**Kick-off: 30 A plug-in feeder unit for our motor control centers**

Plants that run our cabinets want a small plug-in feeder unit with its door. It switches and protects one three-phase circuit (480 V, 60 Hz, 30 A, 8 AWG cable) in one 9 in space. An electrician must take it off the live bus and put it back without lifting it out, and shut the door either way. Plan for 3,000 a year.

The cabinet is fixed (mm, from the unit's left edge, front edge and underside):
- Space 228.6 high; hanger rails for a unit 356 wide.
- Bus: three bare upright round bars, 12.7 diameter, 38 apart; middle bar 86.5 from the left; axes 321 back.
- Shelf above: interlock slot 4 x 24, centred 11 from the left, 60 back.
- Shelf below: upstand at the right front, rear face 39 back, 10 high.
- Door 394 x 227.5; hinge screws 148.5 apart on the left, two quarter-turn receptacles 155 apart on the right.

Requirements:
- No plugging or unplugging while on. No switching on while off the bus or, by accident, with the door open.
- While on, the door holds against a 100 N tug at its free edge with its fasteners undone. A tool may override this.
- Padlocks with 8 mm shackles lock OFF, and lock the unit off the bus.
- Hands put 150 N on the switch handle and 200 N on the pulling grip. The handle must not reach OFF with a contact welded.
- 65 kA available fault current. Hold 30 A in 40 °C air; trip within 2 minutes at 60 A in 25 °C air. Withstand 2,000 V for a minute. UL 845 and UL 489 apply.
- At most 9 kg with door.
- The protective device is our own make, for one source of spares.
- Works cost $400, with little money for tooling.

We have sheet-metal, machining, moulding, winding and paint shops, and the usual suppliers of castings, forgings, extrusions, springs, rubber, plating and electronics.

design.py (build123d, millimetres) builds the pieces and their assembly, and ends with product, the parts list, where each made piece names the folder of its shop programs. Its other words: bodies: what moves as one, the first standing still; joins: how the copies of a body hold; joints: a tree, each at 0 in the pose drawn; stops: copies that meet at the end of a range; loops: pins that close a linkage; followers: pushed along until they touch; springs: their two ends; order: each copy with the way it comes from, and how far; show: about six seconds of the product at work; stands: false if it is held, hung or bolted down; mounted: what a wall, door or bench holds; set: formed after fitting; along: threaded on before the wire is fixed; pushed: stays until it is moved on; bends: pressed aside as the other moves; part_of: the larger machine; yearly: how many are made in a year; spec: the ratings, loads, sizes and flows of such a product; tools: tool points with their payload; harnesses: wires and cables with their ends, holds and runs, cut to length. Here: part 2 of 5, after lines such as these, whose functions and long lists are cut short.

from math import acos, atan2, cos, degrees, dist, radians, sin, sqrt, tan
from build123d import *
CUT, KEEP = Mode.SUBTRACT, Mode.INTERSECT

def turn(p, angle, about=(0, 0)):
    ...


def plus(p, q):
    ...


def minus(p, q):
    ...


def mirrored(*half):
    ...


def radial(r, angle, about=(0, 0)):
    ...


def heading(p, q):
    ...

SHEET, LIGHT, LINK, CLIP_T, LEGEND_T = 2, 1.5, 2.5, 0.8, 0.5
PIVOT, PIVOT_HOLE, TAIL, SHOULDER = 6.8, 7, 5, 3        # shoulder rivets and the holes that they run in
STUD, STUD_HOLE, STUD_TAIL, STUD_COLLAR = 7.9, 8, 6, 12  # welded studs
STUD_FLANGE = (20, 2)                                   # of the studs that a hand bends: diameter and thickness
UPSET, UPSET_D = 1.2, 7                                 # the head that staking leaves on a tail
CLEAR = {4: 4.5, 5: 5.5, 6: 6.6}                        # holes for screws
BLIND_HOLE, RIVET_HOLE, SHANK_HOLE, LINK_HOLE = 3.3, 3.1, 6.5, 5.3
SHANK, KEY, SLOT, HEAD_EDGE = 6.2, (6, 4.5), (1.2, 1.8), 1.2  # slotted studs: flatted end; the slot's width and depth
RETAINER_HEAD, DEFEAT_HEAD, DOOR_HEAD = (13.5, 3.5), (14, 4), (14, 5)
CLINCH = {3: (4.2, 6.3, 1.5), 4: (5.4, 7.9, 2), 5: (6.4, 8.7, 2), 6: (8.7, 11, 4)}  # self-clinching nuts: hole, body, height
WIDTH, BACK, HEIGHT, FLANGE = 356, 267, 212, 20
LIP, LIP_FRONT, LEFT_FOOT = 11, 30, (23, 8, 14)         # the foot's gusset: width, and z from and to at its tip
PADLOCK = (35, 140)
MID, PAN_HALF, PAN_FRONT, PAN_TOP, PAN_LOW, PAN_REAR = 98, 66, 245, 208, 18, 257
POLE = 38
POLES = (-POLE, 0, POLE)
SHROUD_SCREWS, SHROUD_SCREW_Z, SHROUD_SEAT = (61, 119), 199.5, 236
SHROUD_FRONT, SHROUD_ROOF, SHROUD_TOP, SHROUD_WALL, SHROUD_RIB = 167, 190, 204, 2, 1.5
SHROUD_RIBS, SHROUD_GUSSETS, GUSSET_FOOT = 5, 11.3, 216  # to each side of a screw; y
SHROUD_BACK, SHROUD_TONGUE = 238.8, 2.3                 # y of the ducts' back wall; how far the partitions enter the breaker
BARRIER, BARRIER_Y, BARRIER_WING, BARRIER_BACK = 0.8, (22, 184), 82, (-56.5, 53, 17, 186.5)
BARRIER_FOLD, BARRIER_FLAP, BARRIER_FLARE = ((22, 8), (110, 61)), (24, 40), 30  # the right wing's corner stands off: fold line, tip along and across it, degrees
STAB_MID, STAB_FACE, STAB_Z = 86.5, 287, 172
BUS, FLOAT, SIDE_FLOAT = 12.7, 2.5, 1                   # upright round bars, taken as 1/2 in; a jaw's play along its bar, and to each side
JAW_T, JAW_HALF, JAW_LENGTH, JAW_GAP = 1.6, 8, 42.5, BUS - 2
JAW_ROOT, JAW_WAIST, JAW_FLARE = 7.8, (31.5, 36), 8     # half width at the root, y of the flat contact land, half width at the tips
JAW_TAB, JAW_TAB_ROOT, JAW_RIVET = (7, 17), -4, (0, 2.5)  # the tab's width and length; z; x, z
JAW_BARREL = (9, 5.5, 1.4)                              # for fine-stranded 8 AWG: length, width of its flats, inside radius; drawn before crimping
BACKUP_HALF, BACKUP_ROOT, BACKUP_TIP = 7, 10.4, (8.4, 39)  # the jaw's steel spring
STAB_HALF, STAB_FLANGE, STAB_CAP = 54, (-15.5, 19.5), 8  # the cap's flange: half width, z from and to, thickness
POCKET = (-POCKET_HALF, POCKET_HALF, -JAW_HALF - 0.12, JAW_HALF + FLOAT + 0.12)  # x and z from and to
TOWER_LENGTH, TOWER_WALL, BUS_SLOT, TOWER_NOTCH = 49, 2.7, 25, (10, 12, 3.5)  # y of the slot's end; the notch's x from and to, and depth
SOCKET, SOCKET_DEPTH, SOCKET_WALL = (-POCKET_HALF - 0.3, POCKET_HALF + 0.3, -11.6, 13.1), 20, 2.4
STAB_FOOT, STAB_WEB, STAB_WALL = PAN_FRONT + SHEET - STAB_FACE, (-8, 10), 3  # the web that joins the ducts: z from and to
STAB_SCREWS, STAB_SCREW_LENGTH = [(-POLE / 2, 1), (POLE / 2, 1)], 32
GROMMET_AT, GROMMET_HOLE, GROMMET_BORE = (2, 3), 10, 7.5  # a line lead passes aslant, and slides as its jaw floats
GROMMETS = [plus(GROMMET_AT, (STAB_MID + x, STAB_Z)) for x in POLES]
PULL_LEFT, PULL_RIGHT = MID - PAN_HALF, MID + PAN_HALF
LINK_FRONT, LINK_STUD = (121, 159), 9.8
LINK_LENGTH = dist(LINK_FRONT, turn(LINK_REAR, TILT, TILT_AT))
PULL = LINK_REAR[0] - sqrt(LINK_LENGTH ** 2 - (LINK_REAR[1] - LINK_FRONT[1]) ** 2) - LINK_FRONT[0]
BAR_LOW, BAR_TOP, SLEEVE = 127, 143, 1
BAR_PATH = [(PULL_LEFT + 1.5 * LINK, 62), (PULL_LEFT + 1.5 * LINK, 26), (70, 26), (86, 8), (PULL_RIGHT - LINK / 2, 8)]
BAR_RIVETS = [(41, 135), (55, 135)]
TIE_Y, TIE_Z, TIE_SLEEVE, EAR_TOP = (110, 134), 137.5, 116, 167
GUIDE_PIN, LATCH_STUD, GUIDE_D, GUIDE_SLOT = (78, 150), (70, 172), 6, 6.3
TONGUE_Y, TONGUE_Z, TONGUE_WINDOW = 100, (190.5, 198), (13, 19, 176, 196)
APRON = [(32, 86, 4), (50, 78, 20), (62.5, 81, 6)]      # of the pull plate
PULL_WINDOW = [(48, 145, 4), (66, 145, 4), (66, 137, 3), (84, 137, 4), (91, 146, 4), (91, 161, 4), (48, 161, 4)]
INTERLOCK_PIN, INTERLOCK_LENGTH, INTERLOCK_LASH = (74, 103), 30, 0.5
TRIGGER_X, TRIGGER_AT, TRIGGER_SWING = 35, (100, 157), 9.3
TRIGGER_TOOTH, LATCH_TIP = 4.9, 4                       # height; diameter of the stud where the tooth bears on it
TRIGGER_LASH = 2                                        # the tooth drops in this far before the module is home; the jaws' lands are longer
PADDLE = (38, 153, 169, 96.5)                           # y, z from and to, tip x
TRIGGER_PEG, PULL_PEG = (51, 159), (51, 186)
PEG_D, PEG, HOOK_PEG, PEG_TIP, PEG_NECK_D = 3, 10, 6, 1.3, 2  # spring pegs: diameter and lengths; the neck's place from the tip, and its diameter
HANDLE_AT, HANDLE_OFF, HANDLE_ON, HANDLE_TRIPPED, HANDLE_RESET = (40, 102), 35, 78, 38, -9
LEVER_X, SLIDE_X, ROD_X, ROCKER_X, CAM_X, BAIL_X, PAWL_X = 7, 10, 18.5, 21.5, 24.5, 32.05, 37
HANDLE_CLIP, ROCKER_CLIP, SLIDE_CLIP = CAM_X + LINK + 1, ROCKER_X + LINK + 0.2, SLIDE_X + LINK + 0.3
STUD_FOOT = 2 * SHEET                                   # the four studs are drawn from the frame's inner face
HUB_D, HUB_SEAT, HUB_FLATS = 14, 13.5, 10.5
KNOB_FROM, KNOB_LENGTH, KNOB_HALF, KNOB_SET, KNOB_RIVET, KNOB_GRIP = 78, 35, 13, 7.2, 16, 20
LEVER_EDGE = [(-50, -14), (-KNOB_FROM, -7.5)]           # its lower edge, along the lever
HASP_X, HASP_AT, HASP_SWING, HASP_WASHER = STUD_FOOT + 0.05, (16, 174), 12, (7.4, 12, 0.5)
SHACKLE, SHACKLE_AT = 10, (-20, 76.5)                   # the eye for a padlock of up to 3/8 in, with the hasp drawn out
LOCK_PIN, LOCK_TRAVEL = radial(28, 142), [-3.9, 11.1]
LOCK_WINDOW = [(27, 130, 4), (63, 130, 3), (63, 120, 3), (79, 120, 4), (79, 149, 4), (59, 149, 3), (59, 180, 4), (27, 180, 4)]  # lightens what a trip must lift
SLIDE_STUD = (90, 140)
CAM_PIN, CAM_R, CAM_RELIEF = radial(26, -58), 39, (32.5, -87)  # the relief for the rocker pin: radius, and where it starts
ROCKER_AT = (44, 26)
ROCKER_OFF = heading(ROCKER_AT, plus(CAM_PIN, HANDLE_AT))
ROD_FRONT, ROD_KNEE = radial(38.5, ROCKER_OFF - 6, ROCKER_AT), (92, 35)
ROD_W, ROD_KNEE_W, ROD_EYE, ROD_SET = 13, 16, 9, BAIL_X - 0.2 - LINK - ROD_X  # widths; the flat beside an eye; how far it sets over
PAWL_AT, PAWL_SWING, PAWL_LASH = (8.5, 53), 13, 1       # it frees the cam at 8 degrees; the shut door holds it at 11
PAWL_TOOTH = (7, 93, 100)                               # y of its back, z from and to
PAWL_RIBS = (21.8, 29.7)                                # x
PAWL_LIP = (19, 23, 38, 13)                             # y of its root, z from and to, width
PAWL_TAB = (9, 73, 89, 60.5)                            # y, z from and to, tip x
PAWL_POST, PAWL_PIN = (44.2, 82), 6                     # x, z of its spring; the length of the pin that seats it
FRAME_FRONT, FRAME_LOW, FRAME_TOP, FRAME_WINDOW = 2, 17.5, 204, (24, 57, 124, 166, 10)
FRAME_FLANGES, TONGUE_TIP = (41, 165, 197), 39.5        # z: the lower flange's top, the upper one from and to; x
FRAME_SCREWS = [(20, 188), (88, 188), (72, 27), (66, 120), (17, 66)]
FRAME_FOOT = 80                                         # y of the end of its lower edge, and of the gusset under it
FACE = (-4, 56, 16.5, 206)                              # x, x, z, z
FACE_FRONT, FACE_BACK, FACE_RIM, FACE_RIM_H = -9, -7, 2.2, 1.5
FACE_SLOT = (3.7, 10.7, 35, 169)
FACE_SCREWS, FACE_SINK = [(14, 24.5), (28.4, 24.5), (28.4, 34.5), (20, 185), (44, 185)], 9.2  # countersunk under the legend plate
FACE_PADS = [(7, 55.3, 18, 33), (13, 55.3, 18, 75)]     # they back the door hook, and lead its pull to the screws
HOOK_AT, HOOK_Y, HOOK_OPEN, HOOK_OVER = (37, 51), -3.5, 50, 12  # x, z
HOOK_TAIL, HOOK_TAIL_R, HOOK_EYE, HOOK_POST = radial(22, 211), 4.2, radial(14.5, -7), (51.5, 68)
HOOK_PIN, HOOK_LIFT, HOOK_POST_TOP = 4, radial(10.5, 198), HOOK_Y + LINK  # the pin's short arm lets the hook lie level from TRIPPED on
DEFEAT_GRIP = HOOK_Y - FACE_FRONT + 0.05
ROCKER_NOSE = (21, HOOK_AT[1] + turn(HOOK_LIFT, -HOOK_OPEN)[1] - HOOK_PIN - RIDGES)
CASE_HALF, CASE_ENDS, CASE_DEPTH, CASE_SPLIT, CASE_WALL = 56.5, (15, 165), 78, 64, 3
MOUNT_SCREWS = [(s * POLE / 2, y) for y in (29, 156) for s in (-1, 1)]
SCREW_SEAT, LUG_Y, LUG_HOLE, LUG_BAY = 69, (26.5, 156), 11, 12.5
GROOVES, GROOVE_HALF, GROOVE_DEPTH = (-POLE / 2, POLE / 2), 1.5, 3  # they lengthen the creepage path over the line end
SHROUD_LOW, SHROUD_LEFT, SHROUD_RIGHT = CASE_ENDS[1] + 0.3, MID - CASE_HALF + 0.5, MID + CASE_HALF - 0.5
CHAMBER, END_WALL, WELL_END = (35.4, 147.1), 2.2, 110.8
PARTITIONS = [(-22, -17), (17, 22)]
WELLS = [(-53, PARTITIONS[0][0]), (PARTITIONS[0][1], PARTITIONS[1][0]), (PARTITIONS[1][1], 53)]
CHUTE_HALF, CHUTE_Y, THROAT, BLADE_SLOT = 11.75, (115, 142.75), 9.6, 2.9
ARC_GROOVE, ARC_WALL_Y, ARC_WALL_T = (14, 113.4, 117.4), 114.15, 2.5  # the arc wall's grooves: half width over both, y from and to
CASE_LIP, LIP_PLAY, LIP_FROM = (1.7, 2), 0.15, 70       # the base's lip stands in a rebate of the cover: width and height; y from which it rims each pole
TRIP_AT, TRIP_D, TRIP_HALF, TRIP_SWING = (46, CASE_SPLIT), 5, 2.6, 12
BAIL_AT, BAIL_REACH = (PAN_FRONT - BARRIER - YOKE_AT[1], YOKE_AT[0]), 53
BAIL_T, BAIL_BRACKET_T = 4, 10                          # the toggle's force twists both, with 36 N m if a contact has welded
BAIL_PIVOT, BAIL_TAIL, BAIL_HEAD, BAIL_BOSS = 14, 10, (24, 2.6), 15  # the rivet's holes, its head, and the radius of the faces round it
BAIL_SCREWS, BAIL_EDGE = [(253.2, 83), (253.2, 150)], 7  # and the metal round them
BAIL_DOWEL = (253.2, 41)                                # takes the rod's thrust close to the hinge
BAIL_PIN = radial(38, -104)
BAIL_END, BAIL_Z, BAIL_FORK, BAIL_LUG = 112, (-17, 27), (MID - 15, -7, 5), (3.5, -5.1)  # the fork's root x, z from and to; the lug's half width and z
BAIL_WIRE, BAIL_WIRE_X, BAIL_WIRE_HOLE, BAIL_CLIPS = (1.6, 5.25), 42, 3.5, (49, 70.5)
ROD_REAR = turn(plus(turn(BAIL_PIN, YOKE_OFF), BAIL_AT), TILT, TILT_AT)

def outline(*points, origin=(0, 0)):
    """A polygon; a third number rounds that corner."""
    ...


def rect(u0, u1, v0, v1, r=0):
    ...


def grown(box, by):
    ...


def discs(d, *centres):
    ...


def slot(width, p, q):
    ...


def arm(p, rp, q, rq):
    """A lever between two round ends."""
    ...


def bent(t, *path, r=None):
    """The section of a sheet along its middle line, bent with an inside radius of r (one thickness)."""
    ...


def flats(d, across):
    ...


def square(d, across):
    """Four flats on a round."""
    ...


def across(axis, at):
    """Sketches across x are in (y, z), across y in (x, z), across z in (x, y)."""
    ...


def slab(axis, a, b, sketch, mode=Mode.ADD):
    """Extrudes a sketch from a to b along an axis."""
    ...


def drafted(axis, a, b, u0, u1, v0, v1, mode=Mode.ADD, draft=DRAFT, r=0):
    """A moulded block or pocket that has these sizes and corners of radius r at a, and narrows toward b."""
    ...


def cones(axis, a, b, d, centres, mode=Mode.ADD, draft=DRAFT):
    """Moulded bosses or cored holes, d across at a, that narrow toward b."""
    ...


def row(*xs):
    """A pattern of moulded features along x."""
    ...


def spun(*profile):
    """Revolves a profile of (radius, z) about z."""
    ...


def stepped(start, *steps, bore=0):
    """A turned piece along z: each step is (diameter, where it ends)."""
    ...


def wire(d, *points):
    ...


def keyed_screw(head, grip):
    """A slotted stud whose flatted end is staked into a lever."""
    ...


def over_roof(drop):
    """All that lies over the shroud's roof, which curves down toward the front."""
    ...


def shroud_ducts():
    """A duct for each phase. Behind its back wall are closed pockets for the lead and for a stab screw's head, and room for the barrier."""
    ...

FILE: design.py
def make_shroud():
    """Roofs the line lugs and keeps the phases' arc gas apart."""
    rib, rear, foot, top, z = SHROUD_RIB / 2, PAN_FRONT, SHROUD_ROOF - 1, SHROUD_TOP, SHROUD_SCREW_Z
    with BuildPart() as seat:  # a screw bears on a web between two gussets
        with row(-SHROUD_GUSSETS, SHROUD_GUSSETS):
            drafted("z", foot, top, -rib, rib, GUSSET_FOOT, rear + 1)
        slab("x", -POLE, POLE, outline((GUSSET_FOOT - 1, foot + 1.5), (SHROUD_SEAT - 4, top), (GUSSET_FOOT - 1, top)), CUT)
        drafted("z", foot, top, -SHROUD_GUSSETS, SHROUD_GUSSETS, SHROUD_SEAT - 0.1, SHROUD_SEAT + SHROUD_RIB - 0.1)
        with row(-SHROUD_RIBS, SHROUD_RIBS):
            drafted("z", foot, top, -rib, rib, SHROUD_SEAT + rib, rear + 1)
        slab("y", SHROUD_SEAT - 1, rear, outline(*mirrored((2.7, z - 2.7, 2.5), (2.9, top))), CUT)
    with BuildPart() as p:
        drafted("z", SHROUD_LOW, SHROUD_ROOF + 1, SHROUD_LEFT, SHROUD_RIGHT, SHROUD_FRONT, rear)
        slab("x", SHROUD_LEFT, SHROUD_RIGHT, over_roof(0), CUT)
        fillet(p.edges().filter_by_position(Axis.Z, SHROUD_ROOF - 4, top).filter_by_position(Axis.X, 0, SHROUD_LEFT + 1), 1)
        drafted("z", SHROUD_LOW, top, MID - PAN_HALF + 0.5, SHROUD_RIGHT, rear - 2.7, rear)
        add(shroud_ducts(), mode=CUT)
        with row(*SHROUD_SCREWS):
            drafted("z", top, SHROUD_ROOF, -SHROUD_GUSSETS, SHROUD_GUSSETS, rear - 4, rear + 1, CUT)
            add(seat.part)
        drafted("z", SHROUD_LOW, top, 0, WIDTH, 0, rear, KEEP)
        fillet(p.edges().filter_by_position(Axis.Z, SHROUD_ROOF, top - 1).filter_by(lambda e: e.is_interior and e.center().Y < rear - 2), 0.5)
        with row(*[MID + x for x in GROOVES]):
            drafted("z", SHROUD_LOW, SHROUD_LOW - SHROUD_TONGUE, -rib, rib, SHROUD_FRONT + 1, SHROUD_BACK + SHROUD_RIB, draft=3)
    return p.part


def make_barrier():
    """Insulating sheet behind and beside the breaker, in the breaker's coordinates."""
    t, x, (low, top), wing, root = BARRIER, CASE_HALF + 2, BARRIER_Y, BARRIER_WING, 4
    both, (start, end), fold = [(low, root), (top, root), (top, wing - 10), (top - 8, wing)], BARRIER_FOLD, dist(*BARRIER_FOLD)
    edge = radial(t, 90 - BARRIER_FLARE, (0, t))
    with BuildPart() as flap:  # its fold lies along z
        slab("z", -fold, 0, bent(t, (0, 0), (0, t), edge))
        corner = outline((0, 0), (BARRIER_FLAP[1], -BARRIER_FLAP[0], 1), (0, -fold))
        extrude(Pos(edge) * Rot(0, 0, -BARRIER_FLARE) * (Plane.YZ * corner), t / 2, both=True)
    with BuildPart() as p:
        slab("y", low, CASE_ENDS[1], bent(t, (-x, root), (-x, -t / 2), (x, -t / 2), (x, root)))
        slab("x", -x - t / 2, -x + t / 2, outline(*both, (124, wing), (114, wing - 10), (low, wing - 10)))
        slab("x", x - t / 2, x + t / 2, outline(*both, (150, wing), (125, end[1]), end, start))
        add(Pos(x, *start) * Rot(90 + heading(start, end), 0, 0) * flap.part)
        slab("z", -t, 0, rect(*BARRIER_BACK, 1))  # covers the pan behind the lugs' screws and the shroud
        slab("z", -t, 0, discs(CLEAR[4], *MOUNT_SCREWS) + discs(GROMMET_HOLE + 2, *[minus(c, (MID, 0)) for c in GROMMETS]), CUT)
        slab("z", -t, 0, discs(9, *[plus(c, (STAB_MID - MID, STAB_Z)) for c in STAB_SCREWS]), CUT)
    return p.part


def stab_ducts():
    with BuildPart() as p:
        with row(*POLES):
            drafted("y", STAB_FOOT, -STAB_WALL, *grown(SOCKET, -SOCKET_WALL), r=2)
    return p.part


def make_stab_base():
    """Three ducts carry the line leads. They plug into the cap's sockets, which gives 50.8 of creepage between phases and 25.4 to the screws"""
    deck, tab, barrel = STAB_FOOT + STAB_WALL, JAW_TAB[0] / 2 + SIDE_FLOAT + 0.2, JAW_BARREL[1] / 2 + JAW_BARREL[2] + JAW_T + 0.5
    with BuildPart() as p:
        drafted("y", STAB_FOOT, deck, -POLE, POLE, *STAB_WEB)
        with row(*POLES):
            drafted("y", STAB_FOOT, 0, *SOCKET, r=2)
            for half, top in ((tab, JAW_HALF), (barrel, -1.5)):
                drafted("y", 0, -STAB_WALL, -half, half, -JAW_HALF - 0.4, top, CUT)
        add(stab_ducts(), mode=CUT)
        cones("y", deck, -SOCKET_DEPTH, 9.5, STAB_SCREWS)
        cones("y", -SOCKET_DEPTH, STAB_FOOT, 5, STAB_SCREWS, CUT)
    return p.part


def stab_pockets():
    (*_, low, top), bridge, root = POCKET, JAW_ROOT - JAW_T - SIDE_FLOAT - 0.2, CLIP_T + JAW_T
    with BuildPart() as p:
        with row(*POLES):
            drafted("y", 0, STAB_CAP, *POCKET)
            drafted("y", STAB_CAP, root + 0.3, -bridge, bridge, low - 1, top + 1, CUT)
            drafted("y", 0, root + 2.3, -3 - SIDE_FLOAT, 3 + SIDE_FLOAT, JAW_RIVET[1] - 3.2, JAW_RIVET[1] + FLOAT + 3.2, r=3)  # for the rivet's head
    return p.part


def make_stab_cap():
    """Each jaw floats up, down and sideways in a tower that shields it from its neighbours; a bridge between its arms keeps it in.
    The towers' flared slots clear a bar that is further off than the jaw floats."""
    (left, right, low, top), tip, end = grown(POCKET, TOWER_WALL), TOWER_LENGTH, STAB_HALF - 0.3
    slot_half, (inner, outer, deep) = BUS / 2 + SIDE_FLOAT + 0.5, TOWER_NOTCH
    with BuildPart() as p:
        drafted("y", 0, STAB_CAP, -STAB_HALF, STAB_HALF, *STAB_FLANGE, r=1)
        for a, b in ((-end, right - POLE), (left, right), (left + POLE, end)):
            drafted("y", 0, tip, a, b, low, top, r=1.2)
        with row(*POLES):
            drafted("y", tip, STAB_CAP, *grown(POCKET, 0.5), CUT)
            drafted("y", 0, -SOCKET_DEPTH, *grown(SOCKET, SOCKET_WALL), r=3)
            drafted("y", -SOCKET_DEPTH, 0, *SOCKET, CUT, r=1.5)
        for x in POLES:
            slab("z", low, top, outline(*mirrored((slot_half, BUS_SLOT, 6), (slot_half + 0.25, tip - 3), (slot_half + 0.9, tip)), origin=(x, 0)), CUT)
            for s in (-1, 1):
                slab("z", low, top, outline((s * inner, tip), (s * (inner + 0.2), tip - deep, 0.7), (s * (outer - 0.2), tip - deep, 0.7), (s * outer, tip), origin=(x, 0)), CUT)
        add(stab_pockets(), mode=CUT)
        for x, z in STAB_SCREWS:
            drafted("y", 0, -SOCKET_DEPTH, x - 6, x + 6, z - 5, z + 5)
        cones("y", -SOCKET_DEPTH, STAB_FOOT + STAB_SCREW_LENGTH, 3.6, STAB_SCREWS, CUT)
    return p.part


def make_jaw():
    """One U of spring copper with flared tips, and a barrel that is hot-crimped on the lead after tinning. With its spring it grips the bar with some 40 N"""
    t, h, (wide, long), (barrel, flat, r) = JAW_T, JAW_T / 2, JAW_TAB, JAW_BARREL
    curls = mirrored((flat / 2, t + r - JAW_HALF))
    side = [(0, JAW_HALF), (STAB_CAP, JAW_HALF), (JAW_WAIST[0] - 2, 6), (JAW_LENGTH + 2, 6)]
    with BuildPart() as p:
        slab("z", -JAW_HALF, JAW_HALF, bent(t, *mirrored((JAW_ROOT, h), *[(JAW_GAP / 2 + h, y) for y in JAW_WAIST], (JAW_FLARE, JAW_LENGTH))))
        slab("x", -POLE / 2, POLE / 2, outline(*side, *[(y, -v) for y, v in side[::-1]]), KEEP)
        slab("y", 0, t, rect(-wide / 2 - t, wide / 2 + t, -JAW_HALF, JAW_TAB_ROOT) + discs(RIVET_HOLE, JAW_RIVET), CUT)
        slab("x", -wide / 2, wide / 2, bent(t, (h, JAW_TAB_ROOT), (h, h - JAW_HALF), (barrel + 2 * t - long, h - JAW_HALF)))
        slab("z", -JAW_HALF, t - JAW_HALF, rect(-flat / 2, flat / 2, -long, -t))
        slab("y", -long, barrel - long, slot(2 * (r + t), *curls) - slot(2 * r, *curls) - rect(-0.2, 0.2, curls[0][1], 0))
    return p.part


def make_jaw_spring():
    """A steel U, riveted to the jaw, that backs its arms up at the contact, where heat would relax the copper"""
    t, h, press, tab = CLIP_T, CLIP_T / 2, JAW_WAIST[0] + 2, JAW_TAB[0] / 2 + 0.3
    with BuildPart() as p:
        slab("z", -BACKUP_HALF, BACKUP_HALF, bent(t, *mirrored((BACKUP_ROOT, -h), (JAW_GAP / 2 + JAW_T + h - 0.2, press), BACKUP_TIP), r=6 * t))
        slab("y", -t, 0, rect(-tab, tab, -BACKUP_HALF, JAW_TAB_ROOT) + discs(RIVET_HOLE, JAW_RIVET), CUT)
    return p.part


def make_bail_bracket():
    """About the bail's pivot. Its long foot spreads the bail's twist along the pan's side"""
    (y, low), *screws = [minus(c, BAIL_AT) for c in (BAIL_DOWEL, *BAIL_SCREWS)]
    r, edge, top = BAIL_BOSS, BAIL_EDGE - 1, screws[1][1]
    foot = [(y - edge, low - edge, 5), (y + edge, low - edge, 5), (y + edge, top + edge, 5), (y - edge, top + edge, 5)]
    with BuildPart() as p:
        slab("x", 0, BAIL_BRACKET_T, outline((0, r), (0, -r), (y - 11, -r, 10), *foot, (y - 11, r, 10)) + discs(2 * r))
        slab("x", 0, BAIL_BRACKET_T, discs(BAIL_TAIL) + discs(CLEAR[4], *screws) + discs(TAIL, (y, low)), CUT)
    return p.part


def make_bail():
    """About its pivot, in mid-swing. The fork takes the breaker's toggle."""
    t, h, (low, top), (left, sill, head), (half, lug) = BAIL_T, BAIL_T / 2, BAIL_Z, BAIL_FORK, BAIL_LUG
    end, root, r = BAIL_END - BAIL_X, 7 - BAIL_REACH, BAIL_BOSS
    fork = [(BAIL_END, head), (left, head, 1), (left, sill, 1), (MID - half, sill), (MID - half, lug, 0.5), (MID + half, lug, 0.5), (MID + half, sill), (BAIL_END, sill)]
    side = [(root, top), (root, low), (-16, low, 6), plus((-7, -7, 6), BAIL_PIN), plus((5, -7, 6), BAIL_PIN), (r, -6, r), (r, r, r - 1)]
    with BuildPart() as p:
        slab("z", low, top, bent(t, (h, root), (h, -BAIL_REACH - h), (end, -BAIL_REACH - h)))
        slab("x", 0, t, outline(*side) - discs(BAIL_PIVOT) - discs(TAIL, BAIL_PIN))
        slab("y", -BAIL_REACH - t, -BAIL_REACH, outline(*fork, origin=(BAIL_X, 0)) + outline((end - 14, top), (end, top), (end, top - 11)), CUT)
        slab("y", -BAIL_REACH - t, -BAIL_REACH, discs(BAIL_WIRE_HOLE, (BAIL_WIRE_X + 0.85 - BAIL_X, BAIL_WIRE[1])), CUT)
    return p.part


def bail_spring_path():
    z, left, right = BAIL_WIRE[1], BAIL_WIRE_X - BAIL_X, MID + 10 - BAIL_X
    return (left, BAIL_T + 4, z), (left, 0, z), (right, 0, z), (right, 0, z + 8)


def make_bail_spring():
    """Takes up the play at the toggle; its left end is hooked through the bail."""
    with BuildPart() as p:
        wire(BAIL_WIRE[0], *bail_spring_path())
    return p.part


def make_wire_clip():
    t, d = CLIP_T, BAIL_WIRE[0]
    with BuildPart() as p:
        slab("x", -2.5, 2.5, bent(t, (-t / 2, -9), (-t / 2, -3.2), (-d - t / 2, -1), (-d - t / 2, 1), (-t / 2, 3.2), (-t / 2, 7)))
    return p.part


# ---------------------------------------------------------------- pull frame

def make_pull_plate():
    """The finger at its top passes over the lock slide's tab only at OFF. Its apron keeps fingers from the cam."""
    finger, top, rear, play = 47, 205, 109, (GUIDE_SLOT - GUIDE_D) / 2
    lobe = [(APRON[-1][0], INTERLOCK_PIN[1] - 7, 3), *[plus(q, INTERLOCK_PIN) for q in ((7, -7, 6), (7, 6, 6), (-1, 11, 3), (-1, 17, 4))]]
    shape = [*APRON, *lobe, (90, BAR_LOW), (104, TIE_Z + 3), (TIE_Y[1], TIE_Z + 3), (TIE_Y[1], EAR_TOP, 2), (rear, EAR_TOP, 2), (rear, top, 1), (finger, top, 1),
             (finger, 198), (70, 198), (70, 190), (finger, 190), (36, 180, 4), (36, 152), (32, 146)]
    with BuildPart() as p:
        slab("x", 0, LINK, outline(*shape) - outline(*PULL_WINDOW))
        slab("x", 0, LINK, rect(TONGUE_Y - PULL - 1, TONGUE_Y + SHEET + 1, TONGUE_Z[0] - 0.3, TONGUE_Z[1] + 0.1), CUT)
        slab("x", 0, LINK, slot(GUIDE_SLOT, minus(LATCH_STUD, (play, 0)), minus(LATCH_STUD, (PULL - play, 0))), CUT)  # its ends stop the pull frame
        slab("x", 0, LINK, discs(TAIL, TRIGGER_AT) + discs(STUD_HOLE, LINK_FRONT) + discs(PEG_D, PULL_PEG) + discs(RIVET_HOLE, *BAR_RIVETS), CUT)
        slab("x", 0, LINK, discs(GUIDE_D, INTERLOCK_PIN), CUT)
    return p.part

def make_pull_bar():
    """The hand grip, in one with the right arm."""
    x = PULL_RIGHT - LINK
    shape = [(26, BAR_LOW), (52, BAR_LOW), (104, TIE_Z + 3), (TIE_Y[1], TIE_Z + 3), (TIE_Y[1], EAR_TOP, 2), (TIE_Y[0], EAR_TOP), (32, 149), (26, BAR_TOP)]
    with BuildPart() as p:
        slab("z", BAR_LOW, BAR_TOP, bent(LINK, *BAR_PATH, (BAR_PATH[-1][0], 26), r=4))
        slab("x", x, PULL_RIGHT, outline(*shape) - discs(8.5, PADLOCK) - discs(GUIDE_D, GUIDE_PIN) - discs(STUD_HOLE, LINK_FRONT))
        slab("x", PULL_LEFT, MID, discs(RIVET_HOLE, *BAR_RIVETS), CUT)
    return p.part


def make_bar_sleeve():
    path = [(BAR_PATH[0][0], 31.8), *BAR_PATH[1:], (BAR_PATH[-1][0], 25)]
    with BuildPart() as p:
        slab("z", BAR_LOW - SLEEVE, BAR_TOP + SLEEVE, bent(LINK + 2 * SLEEVE, *path, r=4 - SLEEVE))
        rims = p.edges().group_by(Axis.Z)
        fillet([e for e in rims[0] + rims[-1] if abs(e.length - LINK - 2 * SLEEVE) > 0.001], 1.5)
        slab("z", BAR_LOW, BAR_TOP, bent(LINK, *path, r=4), CUT)
    return p.part


def make_cross_tie():
    x, z = PAN_HALF - 1.5 * LINK, TIE_Z + LINK / 2
    with BuildPart() as p:
        slab("y", *TIE_Y, bent(LINK, (-x, EAR_TOP), (-x, z), (x, z), (x, EAR_TOP)))
        slab("x", -PAN_HALF, PAN_HALF, discs(LINK_HOLE, LINK_FRONT), CUT)
    return p.part


def make_tie_sleeve():
    with BuildPart() as p:
        slab("x", -TIE_SLEEVE / 2, TIE_SLEEVE / 2, rect(TIE_Y[0] - SLEEVE, TIE_Y[1] + SLEEVE, TIE_Z - SLEEVE, TIE_Z + LINK + SLEEVE, 1.5) - rect(*TIE_Y, TIE_Z, TIE_Z + LINK))
    return p.part


def make_tilt_link():
    with BuildPart() as p:
        slab("x", 0, LINK, slot(16, (0, 0), (LINK_LENGTH, 0)) - discs(LINK_STUD + 0.2) - discs(PIVOT_HOLE, (LINK_LENGTH, 0)) - discs(8, (LINK_LENGTH - 27, 0)))
    return p.part


def tab_end(tip, low, top, start, skin=0):
    """A finger tab with an ogive end, seen from the front; skin: the thickness of a coat round it."""
    shape = [(start, low), (tip - 4, low, 9), (tip + 0.5, (low + top) / 2, 3), (tip - 4, top, 9), (start, top)]
    with BuildSketch() as s:
        add(outline(*shape))
        if skin:
            offset(amount=skin, kind=Kind.INTERSECTION)
    return s.sketch


def trigger_flank(travel, side):
    """Foot and tip of a flank of the trigger's tooth. It is square to the line from the pivot to the stud, so that a load doesn't open it."""
    y, z = minus(LATCH_STUD, plus(TRIGGER_AT, (travel, 0)))
    rake, r = atan2(z, -y), LATCH_TIP / 2
    return [(y + side * (r + 0.15) / cos(rake) + up * tan(rake), z + up) for up in (-r, TRIGGER_TOOTH - r)]


def make_trigger():
    """About its pivot. Its tooth stands before or behind the latch stud, and so holds the module in or out."""
    t, h = LINK, LINK / 2
    y, low, top, tip = PADDLE[0] - TRIGGER_AT[0], PADDLE[1] - TRIGGER_AT[1], PADDLE[2] - TRIGGER_AT[1], PADDLE[3] - TRIGGER_X
    (stud, up), tooth = minus(LATCH_STUD, TRIGGER_AT), trigger_flank(0, -1) + trigger_flank(PULL - TRIGGER_LASH, 1)[::-1]
    floor = tooth[0][1]
    shape = [(y + 6, low), (-30, low), (-20, -8), (8, -8, 7), (8, 8, 7), (-9, 18), (-23, 18), (stud + 3, up), (stud + 3, floor), *tooth, (y + 6, floor)]
    with BuildPart() as p:
        slab("x", 0, t, outline(*shape) - discs(PIVOT_HOLE) - discs(PEG_D, minus(TRIGGER_PEG, TRIGGER_AT)))
        slab("z", low, top, bent(t, (h, y + 6), (h, y + h), (10, y + h)))
        slab("y", y, y + t, tab_end(tip, low, top, 10))
        slab("y", -23, -9, bent(t, (h, 18), (h, 23), (11, 23)))
    return p.part


def make_grip(length):
    """A dipped vinyl cap for flat bar 16 x 2.5, about the bar's tip."""
    with BuildPart() as p:
        slab("y", -SLEEVE, LINK + SLEEVE, tab_end(0, -8, 8, SLEEVE - length, SLEEVE))
        rims = p.edges().group_by(Axis.Y)
        fillet([e for e in rims[0] + rims[-1] if e.center().X > 0.1 - length], 1.4)
        slab("y", 0.02, LINK - 0.02, tab_end(0, -8, 8, -length), CUT)
    return p.part


def make_link_stud():
    """Its spigot carries the link's load into the outer plate"""
    with BuildPart() as p:
        stepped(0.3 - LINK, (STUD - 0.1, 0), (LINK_STUD, SHOULDER), (13, SHOULDER + 1.5), bore=5)
    return p.part


# ---------------------------------------------------------------- operator

def reset_stop():
    """The height at which the lever's lower edge meets the frame's front, at RESET."""
    a, b = (plus(turn(q, HANDLE_OFF - HANDLE_RESET), HANDLE_AT) for q in LEVER_EDGE)
    return a[1] + (FRAME_FRONT - a[0]) * tan(radians(heading(b, a)))


def make_operator_frame():
    """Lies on the left wall, and carries the studs, the face plate and the pull plate's tongue."""
    t, h, low, top, (sill, head_low, head) = SHEET, SHEET / 2, FRAME_LOW, FRAME_TOP, FRAME_FLANGES
    x, front, rear, ear, cheek = SHEET + h, FRAME_FRONT + 3 * t, TONGUE_Y - 2 * t, PAWL_X - 0.5 - h, PULL_LEFT - 0.3
    ledge, start = INTERLOCK_PIN[1] + GUIDE_D / 2 + INTERLOCK_LASH, INTERLOCK_PIN[0] - 11
    web = [(front, low), (FRAME_FOOT, low), (FRAME_FOOT, 36), (56, 50), (56, ledge + 3 * t, 6), (rear, ledge + 3 * t), (rear, top), (24, top), (16, head), (front, head)]
    eye = [plus(q, PAWL_AT) for q in ((5.5, -6, 5), (5.5, 5.5, 5), (-5.5, 5.5, 5), (-5.5, -5, 5))]
    tongue = [(12, 125), (cheek, 172), (cheek, TONGUE_Z[0]), *[(TONGUE_TIP, z, 3.5) for z in TONGUE_Z], (29.5, TONGUE_Z[1]), (29.5, top, 1.5), (12, top)]
    with BuildPart() as p:
        slab("x", t, 2 * t, outline(*web) - rect(*FRAME_WINDOW))
        slab("x", t, 2 * t, discs(CLINCH[5][0], *FRAME_SCREWS) + discs(STUD_TAIL, HANDLE_AT, ROCKER_AT, LATCH_STUD, SLIDE_STUD) + discs(TAIL, HASP_AT), CUT)
        # two flanges for the face plate; the lower one stops the handle, and turns back as the door pawl's ear
        slab("z", head_low, head, bent(t, (x, front), (x, FRAME_FRONT + h), (FACE[1] - 4, FRAME_FRONT + h)))
        slab("y", FRAME_FRONT, front, outline((16, head_low), (FACE[1], head_low), (FACE[1], head_low + 16)), CUT)
        slab("z", low, reset_stop(), bent(t, (x, front), (x, FRAME_FRONT + h), (ear, FRAME_FRONT + h), (ear, front - 1)))
        slab("y", FRAME_FRONT, front - 1, outline((10.5, reset_stop()), (19, sill), (PAWL_X, sill), (PAWL_X, reset_stop())), CUT)  # clears the door hook's pin
        slab("x", ear - h, ear + h, outline((front - 1, low), (20, low), (20, sill - 5, 5), *eye, (front - 1, sill + 2)) - discs(TAIL, PAWL_AT))
        slab("y", FRAME_FRONT, FRAME_FRONT + t, discs(CLINCH[4][0], *FACE_SCREWS), CUT)
        slab("y", start, rear, bent(t, (x, ledge + 3 * t), (x, ledge + h), (SLIDE_X - 0.5, ledge + h)))
        slab("z", tongue[0][1], top, bent(t, (x, rear), (x, TONGUE_Y + h), (tongue[0][0], TONGUE_Y + h)))
        slab("y", TONGUE_Y, TONGUE_Y + t, outline(*tongue) - rect(*TONGUE_WINDOW, 1))
    return p.part


def make_frame_gusset():
    """Welded under the operator frame's wall and lower flange. It takes a tug on the hooked door edgewise, and leads it into the saddle's lip"""
    x, ear = 2 * SHEET - 1, PAWL_X - 0.5
    with BuildPart() as p:
        slab("z", 0, SHEET, outline((x, FRAME_FRONT + 1, 1), (ear, FRAME_FRONT + 1, 1), (ear, 14, 10), (LIP, FRAME_FOOT, 1), (x, FRAME_FOOT, 1)))
    return p.part


def clip_end(d, groove, at):
    """The steps of a stud from an E-clip's groove to the tip."""
    return (d, at), (groove, at + 0.75), (d, at + 2.2)


def make_handle_stud():
    with BuildPart() as p:
        stepped(-SHEET, (STUD_TAIL, 0), STUD_FLANGE, *clip_end(STUD, 6, HANDLE_CLIP - STUD_FOOT))
    return p.part


def make_rocker_stud():
    with BuildPart() as p:
        stepped(-SHEET, (STUD_TAIL, 0), (STUD_COLLAR, ROCKER_X - 0.1 - STUD_FOOT), *clip_end(STUD, 6, ROCKER_CLIP - STUD_FOOT))
    return p.part


def make_slide_stud():
    with BuildPart() as p:
        stepped(-SHEET, (STUD_TAIL, 0), (STUD_COLLAR, SLIDE_X - 0.1 - STUD_FOOT), *clip_end(STUD, 6, SLIDE_CLIP - STUD_FOOT))
    return p.part


def make_latch_stud():
    with BuildPart() as p:
        stepped(-SHEET, (STUD_TAIL, 0), STUD_FLANGE, (STUD_COLLAR, SLIDE_X - 0.1 - STUD_FOOT), (STUD, PULL_LEFT - 0.3 - STUD_FOOT),
                (GUIDE_D, TRIGGER_X - 0.3 - STUD_FOOT), (LATCH_TIP, TRIGGER_X + LINK + 1 - STUD_FOOT))
    return p.part


def lever_tip(play=0):
    """Half of the barbed end that the knob closes on, from the knob's foot outward."""
    return [(0, 4.5 + play), (-6 + play, 4.5 + play), (-6 + play, 6.5 + play), (-11 - play, 6.5 + play)]


def make_handle_lever():
    """About its pivot, at OFF. At ON its heel stops on the slide stud's collar."""
    edge, back = [plus(q, (-KNOB_FROM, 0)) for q in lever_tip()], (6, 15)
    shank = [(-52, 8.5), (-KNOB_FROM, -LEVER_EDGE[1][1]), *edge, *[(u, -v) for u, v in edge[::-1]], *LEVER_EDGE[::-1]]
    collar = turn(minus(SLIDE_STUD, HANDLE_AT), HANDLE_ON)
    heel = radial(58, heading(back, collar) + 90 - degrees(acos(STUD_COLLAR / 2 / dist(back, collar))), back)
    hub = [(16, -2, 8), (*back, 8), (*heel, 2), plus((-5, -6, 3), heel), (-24, 25, 6), (-48, 8, 8), (-51, -8, 30)]
    with BuildPart() as p:
        slab("x", 0, LINK, outline(*hub, *[turn(q, HANDLE_OFF) for q in shank]))
        slab("x", 0, LINK, square(HUB_SEAT, HUB_FLATS) + discs(TAIL, LOCK_PIN), CUT)
    return p.part


def make_hasp():
    """The fin beside the lever. Drawn out, it shows its eye just above the lever at OFF, where a padlock bars the handle with the door shut or open.
    Its two teeth stop on a nut of the operator frame."""
    (y, z), r = FRAME_SCREWS[-1], CLINCH[5][1] / 2
    fin = [(-4, 140, 10), (-26, 108, 3), (-24, 101, 2), (-15, 100, 3), (-9, 83, 10)]
    near = [(-9, z - 4, 6), (y - r, z - 4, 1), (y - r, z + r + 1, 1.5)]
    far = [turn(q, HASP_SWING, HASP_AT) for q in ((y + r, z + r + 1, 1.5), (y + r, z - 3, 1), (y + r + 5, z - 3, 2), (y + r + 5, z + r + 7, 5))]
    back = [(5, z + r + 10, 5), (5, 125, 30), *[plus(q, HASP_AT) for q in ((7, -6, 7), (7, 7, 6.5), (-7, 7, 6.5), (-7, -10, 10))]]
    with BuildPart() as p:
        slab("x", 0, LINK, outline(*fin, *near, *far, *back) - discs(PIVOT_HOLE, HASP_AT) - discs(SHACKLE, turn(SHACKLE_AT, HASP_SWING, HASP_AT)))
    return p.part


def make_handle_hub():
    """Lever and cam sit on its squares; both ends are spun over."""
    length = CAM_X - LEVER_X - LINK
    with BuildPart() as p:
        stepped(0, (HUB_D, length))
        slab("z", -LINK, length + LINK, square(HUB_SEAT, HUB_FLATS))
        for z in (-LINK - 0.8, length + LINK):
            slab("z", z, z + 0.8, square(HUB_SEAT + 1.2, HUB_FLATS + 1.2))
        slab("z", -5, length + 5, discs(STUD_HOLE), CUT)
    return p.part


def make_cam():
    """Its ledge rises under the door pawl's tooth, and draws it further in; its pin drives the rocker."""
    y, low, top = PAWL_TOOTH
    ledge, relief, far = low - PAWL_LASH - HANDLE_AT[1], dist((y, top), HANDLE_AT) - 0.05, CAM_R + 5
    with BuildPart() as p:
        slab("x", 0, LINK, discs(2 * CAM_R) - (rect(-far, 0, ledge, far) - discs(2 * relief)))
        slab("x", 0, LINK, outline((-8, 11, 8), (8, 11, 8), (far, -far), (-far, -far), (-far, 3)), KEEP)
        slab("x", 0, LINK, outline((0, 0), radial(2 * far, CAM_RELIEF[1]), (2 * far, 0)) - discs(2 * CAM_RELIEF[0]), CUT)
        slab("x", 0, LINK, square(HUB_SEAT, HUB_FLATS) + discs(TAIL, CAM_PIN) + discs(18, radial(23, -122)), CUT)
    return p.part


def knob_section(z, foot, nose, back, front, r):
    """At height z: half widths at foot and nose, how far these have come in, and the radius of the foot's corners."""
    waist = ((foot + nose) / 2 + 1.2, -KNOB_LENGTH / 2, 30)
    return across("z", z) * outline(*mirrored((foot, -back, r), waist, (nose, front - KNOB_LENGTH, nose)))


def make_knob_top():
    """About the middle of its foot; z = 0 is the seam."""
    outside = [(0, 14.8, 6, 0, 0, 5), (5.5, 14.4, 5.8, 0.4, 1.5, 5), (10.5, 12.9, 5.3, 1.9, 5.2, 4.5), (KNOB_HALF, 9.2, 4.6, 4.5, 9.5, 4)]
    inside = [(0, 12.7, 4.1, 2.2, 2.2, 3), (5, 12.2, 3.9, 2.6, 3.7, 3), (10.6, 9.5, 3, 4.4, 8.4, 3)]
    (_, neck), _, (barb, head), (end, _) = lever_tip(0.05)
    x0, x1, rivet = -KNOB_SET - LINK / 2 - 0.1, -KNOB_SET + LINK / 2 + 0.1, [(0, -KNOB_RIVET)]
    with BuildPart() as boss:
        spun((0, 0), (3.7, 0), (3.8, 6.5, 2), (6.8, 10.7, 2), (9, 10.7), (9, KNOB_HALF), (0, KNOB_HALF))
    with BuildPart() as p:
        loft([knob_section(*sizes) for sizes in outside])
        with BuildPart(mode=CUT) as hollow:
            loft([knob_section(*sizes) for sizes in inside])
            fillet(hollow.edges().group_by(Axis.Z)[-1], 1.5)
            drafted("z", KNOB_HALF, 0, x0 - 1.4, x1 + 1.4, end - 1.3, 0, CUT, r=1.5)
            with Locations(*rivet):
                add(boss.part, mode=CUT)
        drafted("z", 0, neck, x0, x1, barb - 1, 1, CUT)
        drafted("z", 0, head, x0, x1, end - 0.1, barb + 0.1, CUT)
        for y0, y1, z in ((end + 1.5, barb + 0.1, 10.6), (barb + 1.7, -2.6, 8.5)):
            drafted("z", 0, z, x0, x1, y0, y1, CUT, r=0.7)
            fillet(p.edges(Select.LAST).group_by(Axis.Z)[-1], 0.5)
        cones("z", KNOB_HALF + 1, KNOB_GRIP / 2, 9.6, rivet, CUT, 3)
        fillet(p.edges(Select.LAST).filter_by(GeomType.CIRCLE).sort_by(Axis.Z)[0], 1)
        cones("z", KNOB_HALF, 0, 4.4, rivet, CUT)
    return p.part


def make_knob_bottom():
    with BuildPart() as p:
        mirror(make_knob_top(), Plane.XY)
    return p.part


def make_lock_slide():
    """Rises into the cabinet's shelf as the handle leaves OFF. Raised, its tab bars the pull plate's finger.
    With the module withdrawn, the interlock pin lies between its toe and the operator frame's ledge, and bars the handle."""
    t, h, tab, near, far = LINK, LINK / 2, 194.3, 19, 45
    z = HANDLE_AT[1] + LOCK_PIN[1]
    ends = [(HANDLE_AT[0] + turn(LOCK_PIN, -a)[0] - s * 0.8, z) for a, s in ((HANDLE_RESET, 1), (HANDLE_ON, -1))]
    (pin_y, pin_z), gap, hub = INTERLOCK_PIN, GUIDE_D / 2 + INTERLOCK_LASH, HANDLE_AT[0] + HUB_D / 2 + 0.2  # the toe runs behind the handle's hub
    toe = [(hub, z - 6.4, 2), (hub, pin_z - 23, 6), (pin_y + 18, pin_z - 10, 3), (pin_y + 18, pin_z - gap, 2), (pin_y - 5, pin_z - gap, 3), (pin_y - 5, z - 7, 3)]
    shape = [(8, z - 6.4, 3), *toe, (98, z - 7, 3), (98, 186, 3), (89, 198), (70, 198), (70, HEIGHT + 1, 1.5), (49, HEIGHT + 1, 1.5), (49, tab - 4),
             (near, tab - 4), (near, z + 18), (8, z + 8, 3)]
    with BuildPart() as p:
        slab("x", 0, t, outline(*shape) - slot(PIVOT_HOLE, *ends) - outline(*LOCK_WINDOW))
        for (y0, z0), above, wide in ((LATCH_STUD, 15, STUD + 0.2), (plus(SLIDE_STUD, (0.25, 0)), 1 - LOCK_TRAVEL[0], STUD + 0.7)):
            slab("x", 0, t, slot(wide, (y0, z0 - LOCK_TRAVEL[1] - 0.5), (y0, z0 + above)), CUT)
        slab("y", near, far, bent(t, (h, tab - 4), (h, tab + h), (7, tab + h)))
        slab("z", tab, tab + t, outline((7, near), (12, near), (28, far - 8), (28, 69), (22.8, 69), (22.8, far + 3), (20, far), (7, far)))  # clears the bolt in the flat
    return p.part


def make_rocker():
    """About its pivot, at OFF. Its fork turns the handle's swing into the toggle's; the pin in its nose holds the door hook open."""
    nose, tip = minus(ROCKER_NOSE, ROCKER_AT), 67.5
    fork = [turn(q, ROCKER_OFF) for q in ((0, -7.5), (tip, -9, 2), (tip, 8, 2), (0, 7.5))]
    with BuildPart() as p:
        slab("x", 0, LINK, outline(*fork) + arm((0, 0), 8, nose, 4.5) + arm((0, 0), 7, minus(ROD_FRONT, ROCKER_AT), 6))
        slab("x", 0, LINK, slot(PIVOT_HOLE, radial(49.5, ROCKER_OFF), radial(tip, ROCKER_OFF)), CUT)
        slab("x", 0, LINK, discs(STUD_HOLE) + discs(TAIL, minus(ROD_FRONT, ROCKER_AT)) + discs(HOOK_PIN, nose), CUT)
    return p.part


def make_rod():
    """Along the line of its eyes, which at OFF points at the module's hinge, so tilting leaves the toggle where it is. It runs aslant, to push close beside the bail."""
    h, long = LINK / 2, dist(ROD_FRONT, ROD_REAR)
    knee, run = turn(minus(ROD_KNEE, ROD_FRONT), -heading(ROD_FRONT, ROD_REAR)), [(h, ROD_EYE), (h + ROD_SET, long - ROD_EYE)]
    slant, start, end = heading(*run) - 90, 2, dist(*run) - 2
    with BuildPart() as p:
        slab("z", -ROD_W / 2, ROD_W / 2, bent(LINK, (h, 0), *run, (h + ROD_SET, long)))
        side = Pos(run[0]) * Rot(0, 0, slant) * Plane.YZ.location
        extrude(side * rect(start, end, -ROD_W, ROD_W), LINK, both=True, mode=CUT)
        edges = [[(start, s * ROD_W / 2), (knee[0] - ROD_EYE, knee[1] + s * ROD_KNEE_W / 2, 40), (end, s * ROD_W / 2)][::s] for s in (-1, 1)]
        extrude(side * outline(*edges[0], *edges[1]), h, both=True)
        for x, y in ((0, 0), (ROD_SET, long)):
            slab("x", x, x + LINK, discs(ROD_W, (y, 0)))
            slab("x", x, x + LINK, discs(PIVOT_HOLE, (y, 0)), CUT)
    return p.part


def make_rocker_pin():
    with BuildPart() as p:
        stepped(-LINK - UPSET, (UPSET_D, -LINK), (TAIL, 0), *clip_end(PIVOT, 5, ROCKER_X - ROD_X + 0.2))
    return p.part


def make_bail_pin():
    with BuildPart() as p:
        stepped(-BAIL_T - UPSET, (UPSET_D, -BAIL_T), (TAIL, 0), *clip_end(PIVOT, 5, LINK + 0.4))
    return p.part


def shoulder_rivet(grip):
    stepped(-grip - UPSET, (UPSET_D, -grip), (TAIL, 0), (PIVOT, SHOULDER + 0.2), (11, SHOULDER + 1.5))


def make_lever_rivet():
    with BuildPart() as p:
        shoulder_rivet(LINK)
    return p.part


def make_bail_rivet():
    """The bail overhangs its one pivot: a wide head with little end play keeps it square"""
    grip, shoulder, (head, high) = BAIL_BRACKET_T, BAIL_T + 0.1, BAIL_HEAD
    with BuildPart() as p:
        stepped(-grip - UPSET, (BAIL_TAIL + 3, -grip), (BAIL_TAIL, 0), (BAIL_PIVOT - 0.05, shoulder), (head, shoulder + high))
    return p.part


def make_hinge_rivet():
    with BuildPart() as p:
        shoulder_rivet(SHEET)
    return p.part


def make_door_pawl():
    """About its pivot. Its tooth lies between the cam's ledge and two ribs of the face plate, and so bars the handle,
    until the closing door pushes its finger back or its tab is pulled."""
    t, h, (oy, oz) = LINK, LINK / 2, PAWL_AT
    (back, hook, crown), (y, low, top, tip), (lip, lip_low, lip_top, lip_wide) = PAWL_TOOTH, PAWL_TAB, PAWL_LIP
    finger, tab_root, tooth_root, spine = [(4, 14.5, 3), (-10, 13), (-22, 9, 1), (-22, 6, 1), (10, 7, 8)], y + 6, back + 3.5, 30
    shape = [*finger, (lip, lip_low - t), (lip, oz, 10), (spine, low, 20), (spine, crown, 10),
             (tooth_root, crown), (tooth_root, hook), (tab_root, hook, 1.5), (tab_root, low - 5, 3), (oy - 6.5, oz + 6, 5)]
    with BuildPart() as p:
        slab("x", 0, t, outline(*shape, origin=PAWL_AT) - discs(PIVOT_HOLE))
        slab("z", hook - oz, crown - oz, bent(t, (h, tooth_root - oy), (h, back - h - oy), (PAWL_RIBS[0] - 1.5 - PAWL_X, back - h - oy)))
        slab("z", low - oz, top - oz, bent(t, (h, tab_root - oy), (h, y + h - oy), (6, y + h - oy)))
        slab("z", lip_low - oz, lip_top - oz, bent(t, (h, lip - oy), (h, lip + 3 * h + 0.5 - oy), (t - lip_wide, lip + 3 * h + 0.5 - oy)))  # stiffens the arm
        slab("y", y - oy, y + t - oy, tab_end(tip - PAWL_X, low - oz, top - oz, 6))
        slab("y", y - oy, y + t - oy, discs(PEG_D, minus(PAWL_POST, (PAWL_X, oz))), CUT)
    return p.part


def make_face_plate():
    x0, x1, z0, z1 = FACE
    rim = FACE_FRONT - FACE_RIM_H
    stops = [plus(radial(HOOK_TAIL_R + 2.5, heading((0, 0), HOOK_TAIL) + a + side, turn(HOOK_TAIL, a)), HOOK_AT) for a, side in ((0, 70), (-HOOK_OPEN - HOOK_OVER, -90))]
    pawl_stop = turn((PAWL_TAB[0] + LINK - PAWL_PIN, PAWL_POST[1] + PEG_D / 2 - 0.2), PAWL_SWING, PAWL_AT)[0]
    (back, _, crown), half, pad, end = PAWL_TOOTH, 1.2, FACE_BACK + 0.7, 155
    with BuildPart() as ribs:  # they take the handle's force off the door pawl
        with row(*PAWL_RIBS):
            drafted("y", pad, back, -half, half, crown + 0.2, end, draft=1.5, r=0.9)
        slab("x", x0, x1, outline((back, crown + 8), (back, end), (pad + 1.5, end)), CUT)
        drafted("y", FACE_BACK, pad, 15, 40, 68, 178, draft=60, r=4)
        fillet(ribs.edges().filter_by_position(Axis.Y, pad - 0.01, pad + 0.01).filter_by(lambda e: e.is_interior), 0.6)
    with BuildPart() as p:
        drafted("y", FACE_BACK, rim, *FACE, draft=3, r=3.5)
        fillet(p.edges().group_by(Axis.Y)[0], 1)
        drafted("y", rim, FACE_FRONT, x0 + FACE_RIM, x1 - FACE_RIM, z0 + FACE_RIM, z1 - FACE_RIM, CUT, 3)
        drafted("y", FACE_BACK, FACE_FRONT, *FACE_SLOT, CUT, 2)
        # pads, bosses and stops on the back
        for box in FACE_PADS:
            drafted("y", FACE_BACK, HOOK_Y - 0.2, *box, draft=10, r=4)
        fillet(p.edges().filter_by_position(Axis.Y, FACE_BACK - 0.01, FACE_BACK + 0.01).filter_by(lambda e: e.is_interior), 0.6)
        cones("y", FACE_BACK, FRAME_FRONT, 9, FACE_SCREWS, draft=2)
        cones("y", FACE_BACK, HOOK_Y + 4, 5.15, stops, draft=2)
        cones("y", FACE_BACK, HOOK_POST_TOP, 7, [HOOK_POST], draft=2)
        cones("y", FACE_BACK, pawl_stop, 3, [PAWL_POST], draft=2)
        fillet([e for y in (FACE_BACK, HOOK_Y - 0.2) for e in p.edges().filter_by_position(Axis.Y, y - 0.01, y + 0.01) if e.is_closed], 0.5)
        add(ribs.part)
        slab("y", HOOK_Y - 1, HOOK_POST_TOP, discs(PEG_D, HOOK_POST), CUT)
        slab("y", FACE_FRONT, FRAME_FRONT, discs(CLEAR[4], *FACE_SCREWS), CUT)
        cones("y", FACE_FRONT, FACE_FRONT + 3, FACE_SINK, FACE_SCREWS, CUT, 45)
        slab("y", FACE_FRONT, HOOK_Y, discs(SHANK_HOLE, HOOK_AT), CUT)
    return p.part


def make_legend_plate():
    x0, x1, z0, z1 = FACE
    e = FACE_RIM + 0.4
    with BuildPart() as p:
        slab("y", FACE_FRONT - LEGEND_T, FACE_FRONT, rect(x0 + e, x1 - e, z0 + e, z1 - e, 0.5) - rect(*FACE_SLOT) - discs(DEFEAT_HEAD[0] + 0.5, HOOK_AT))
    return p.part


def make_defeat_screw():
    with BuildPart() as p:
        keyed_screw(DEFEAT_HEAD, DEFEAT_GRIP)
    return p.part


def make_door_hook():
    """About the defeat screw, as it lies in the door's catch. It holds a door whose studs are undone, from 6 degrees of the handle on."""
    with BuildPart() as p:
        slab("y", 0, LINK, outline((0, -7), (34, -7, 2), (34, 1, 2), (0, 7)) + arm((0, 0), 7.5, HOOK_TAIL, HOOK_TAIL_R))
        slab("y", 0, LINK, Rot(0, 0, 90) * flats(*KEY) + discs(HOOK_PIN, HOOK_LIFT) + discs(PEG_D, HOOK_EYE), CUT)
    return p.part


# ---------------------------------------------------------------- breaker

def breaker_rooms(mouth, floor):
    """The rooms that base and cover share, from one half's mouth to its floor"""
    for a, b in WELLS:
        drafted("z", mouth, floor, a, b, CHAMBER[0], WELL_END, r=1.5)
    with row(*POLES):
        drafted("z", mouth, floor, -THROAT, THROAT, WELL_END - 2, CHAMBER[1])
        drafted("z", mouth, floor, -CHUTE_HALF, CHUTE_HALF, *CHUTE_Y)
        drafted("z", mouth, floor, -ARC_GROOVE[0], *ARC_GROOVE)
    for a, b in PARTITIONS:
        slab("x", a - 1, b + 1, discs(TRIP_D + 0.2, TRIP_AT))


def lip_blocks(play=0):
    """The ground plan of the lip that seals the split and holds the outer walls' edges"""
    wide, high = (size + play for size in CASE_LIP)
    top = CASE_SPLIT + high
    for a, b in WELLS:
        drafted("z", CASE_SPLIT, top, a - wide, b + wide, LIP_FROM - play, WELL_END + wide, r=0.5)
    for s in (-1, 1):
        drafted("z", CASE_SPLIT, top, *sorted((s * POLE, s * (WELLS[2][1] + wide))), CHAMBER[0] + 2 - play, LIP_FROM + 2)
    with row(*POLES):
        drafted("z", CASE_SPLIT, top, -LUG_BAY - wide, LUG_BAY + wide, WELL_END, CASE_ENDS[1] - 2 + play)
        drafted("z", CASE_SPLIT, top, -ARC_GROOVE[0] - wide, ARC_GROOVE[0] + wide, WELL_END, ARC_GROOVE[2] + wide)
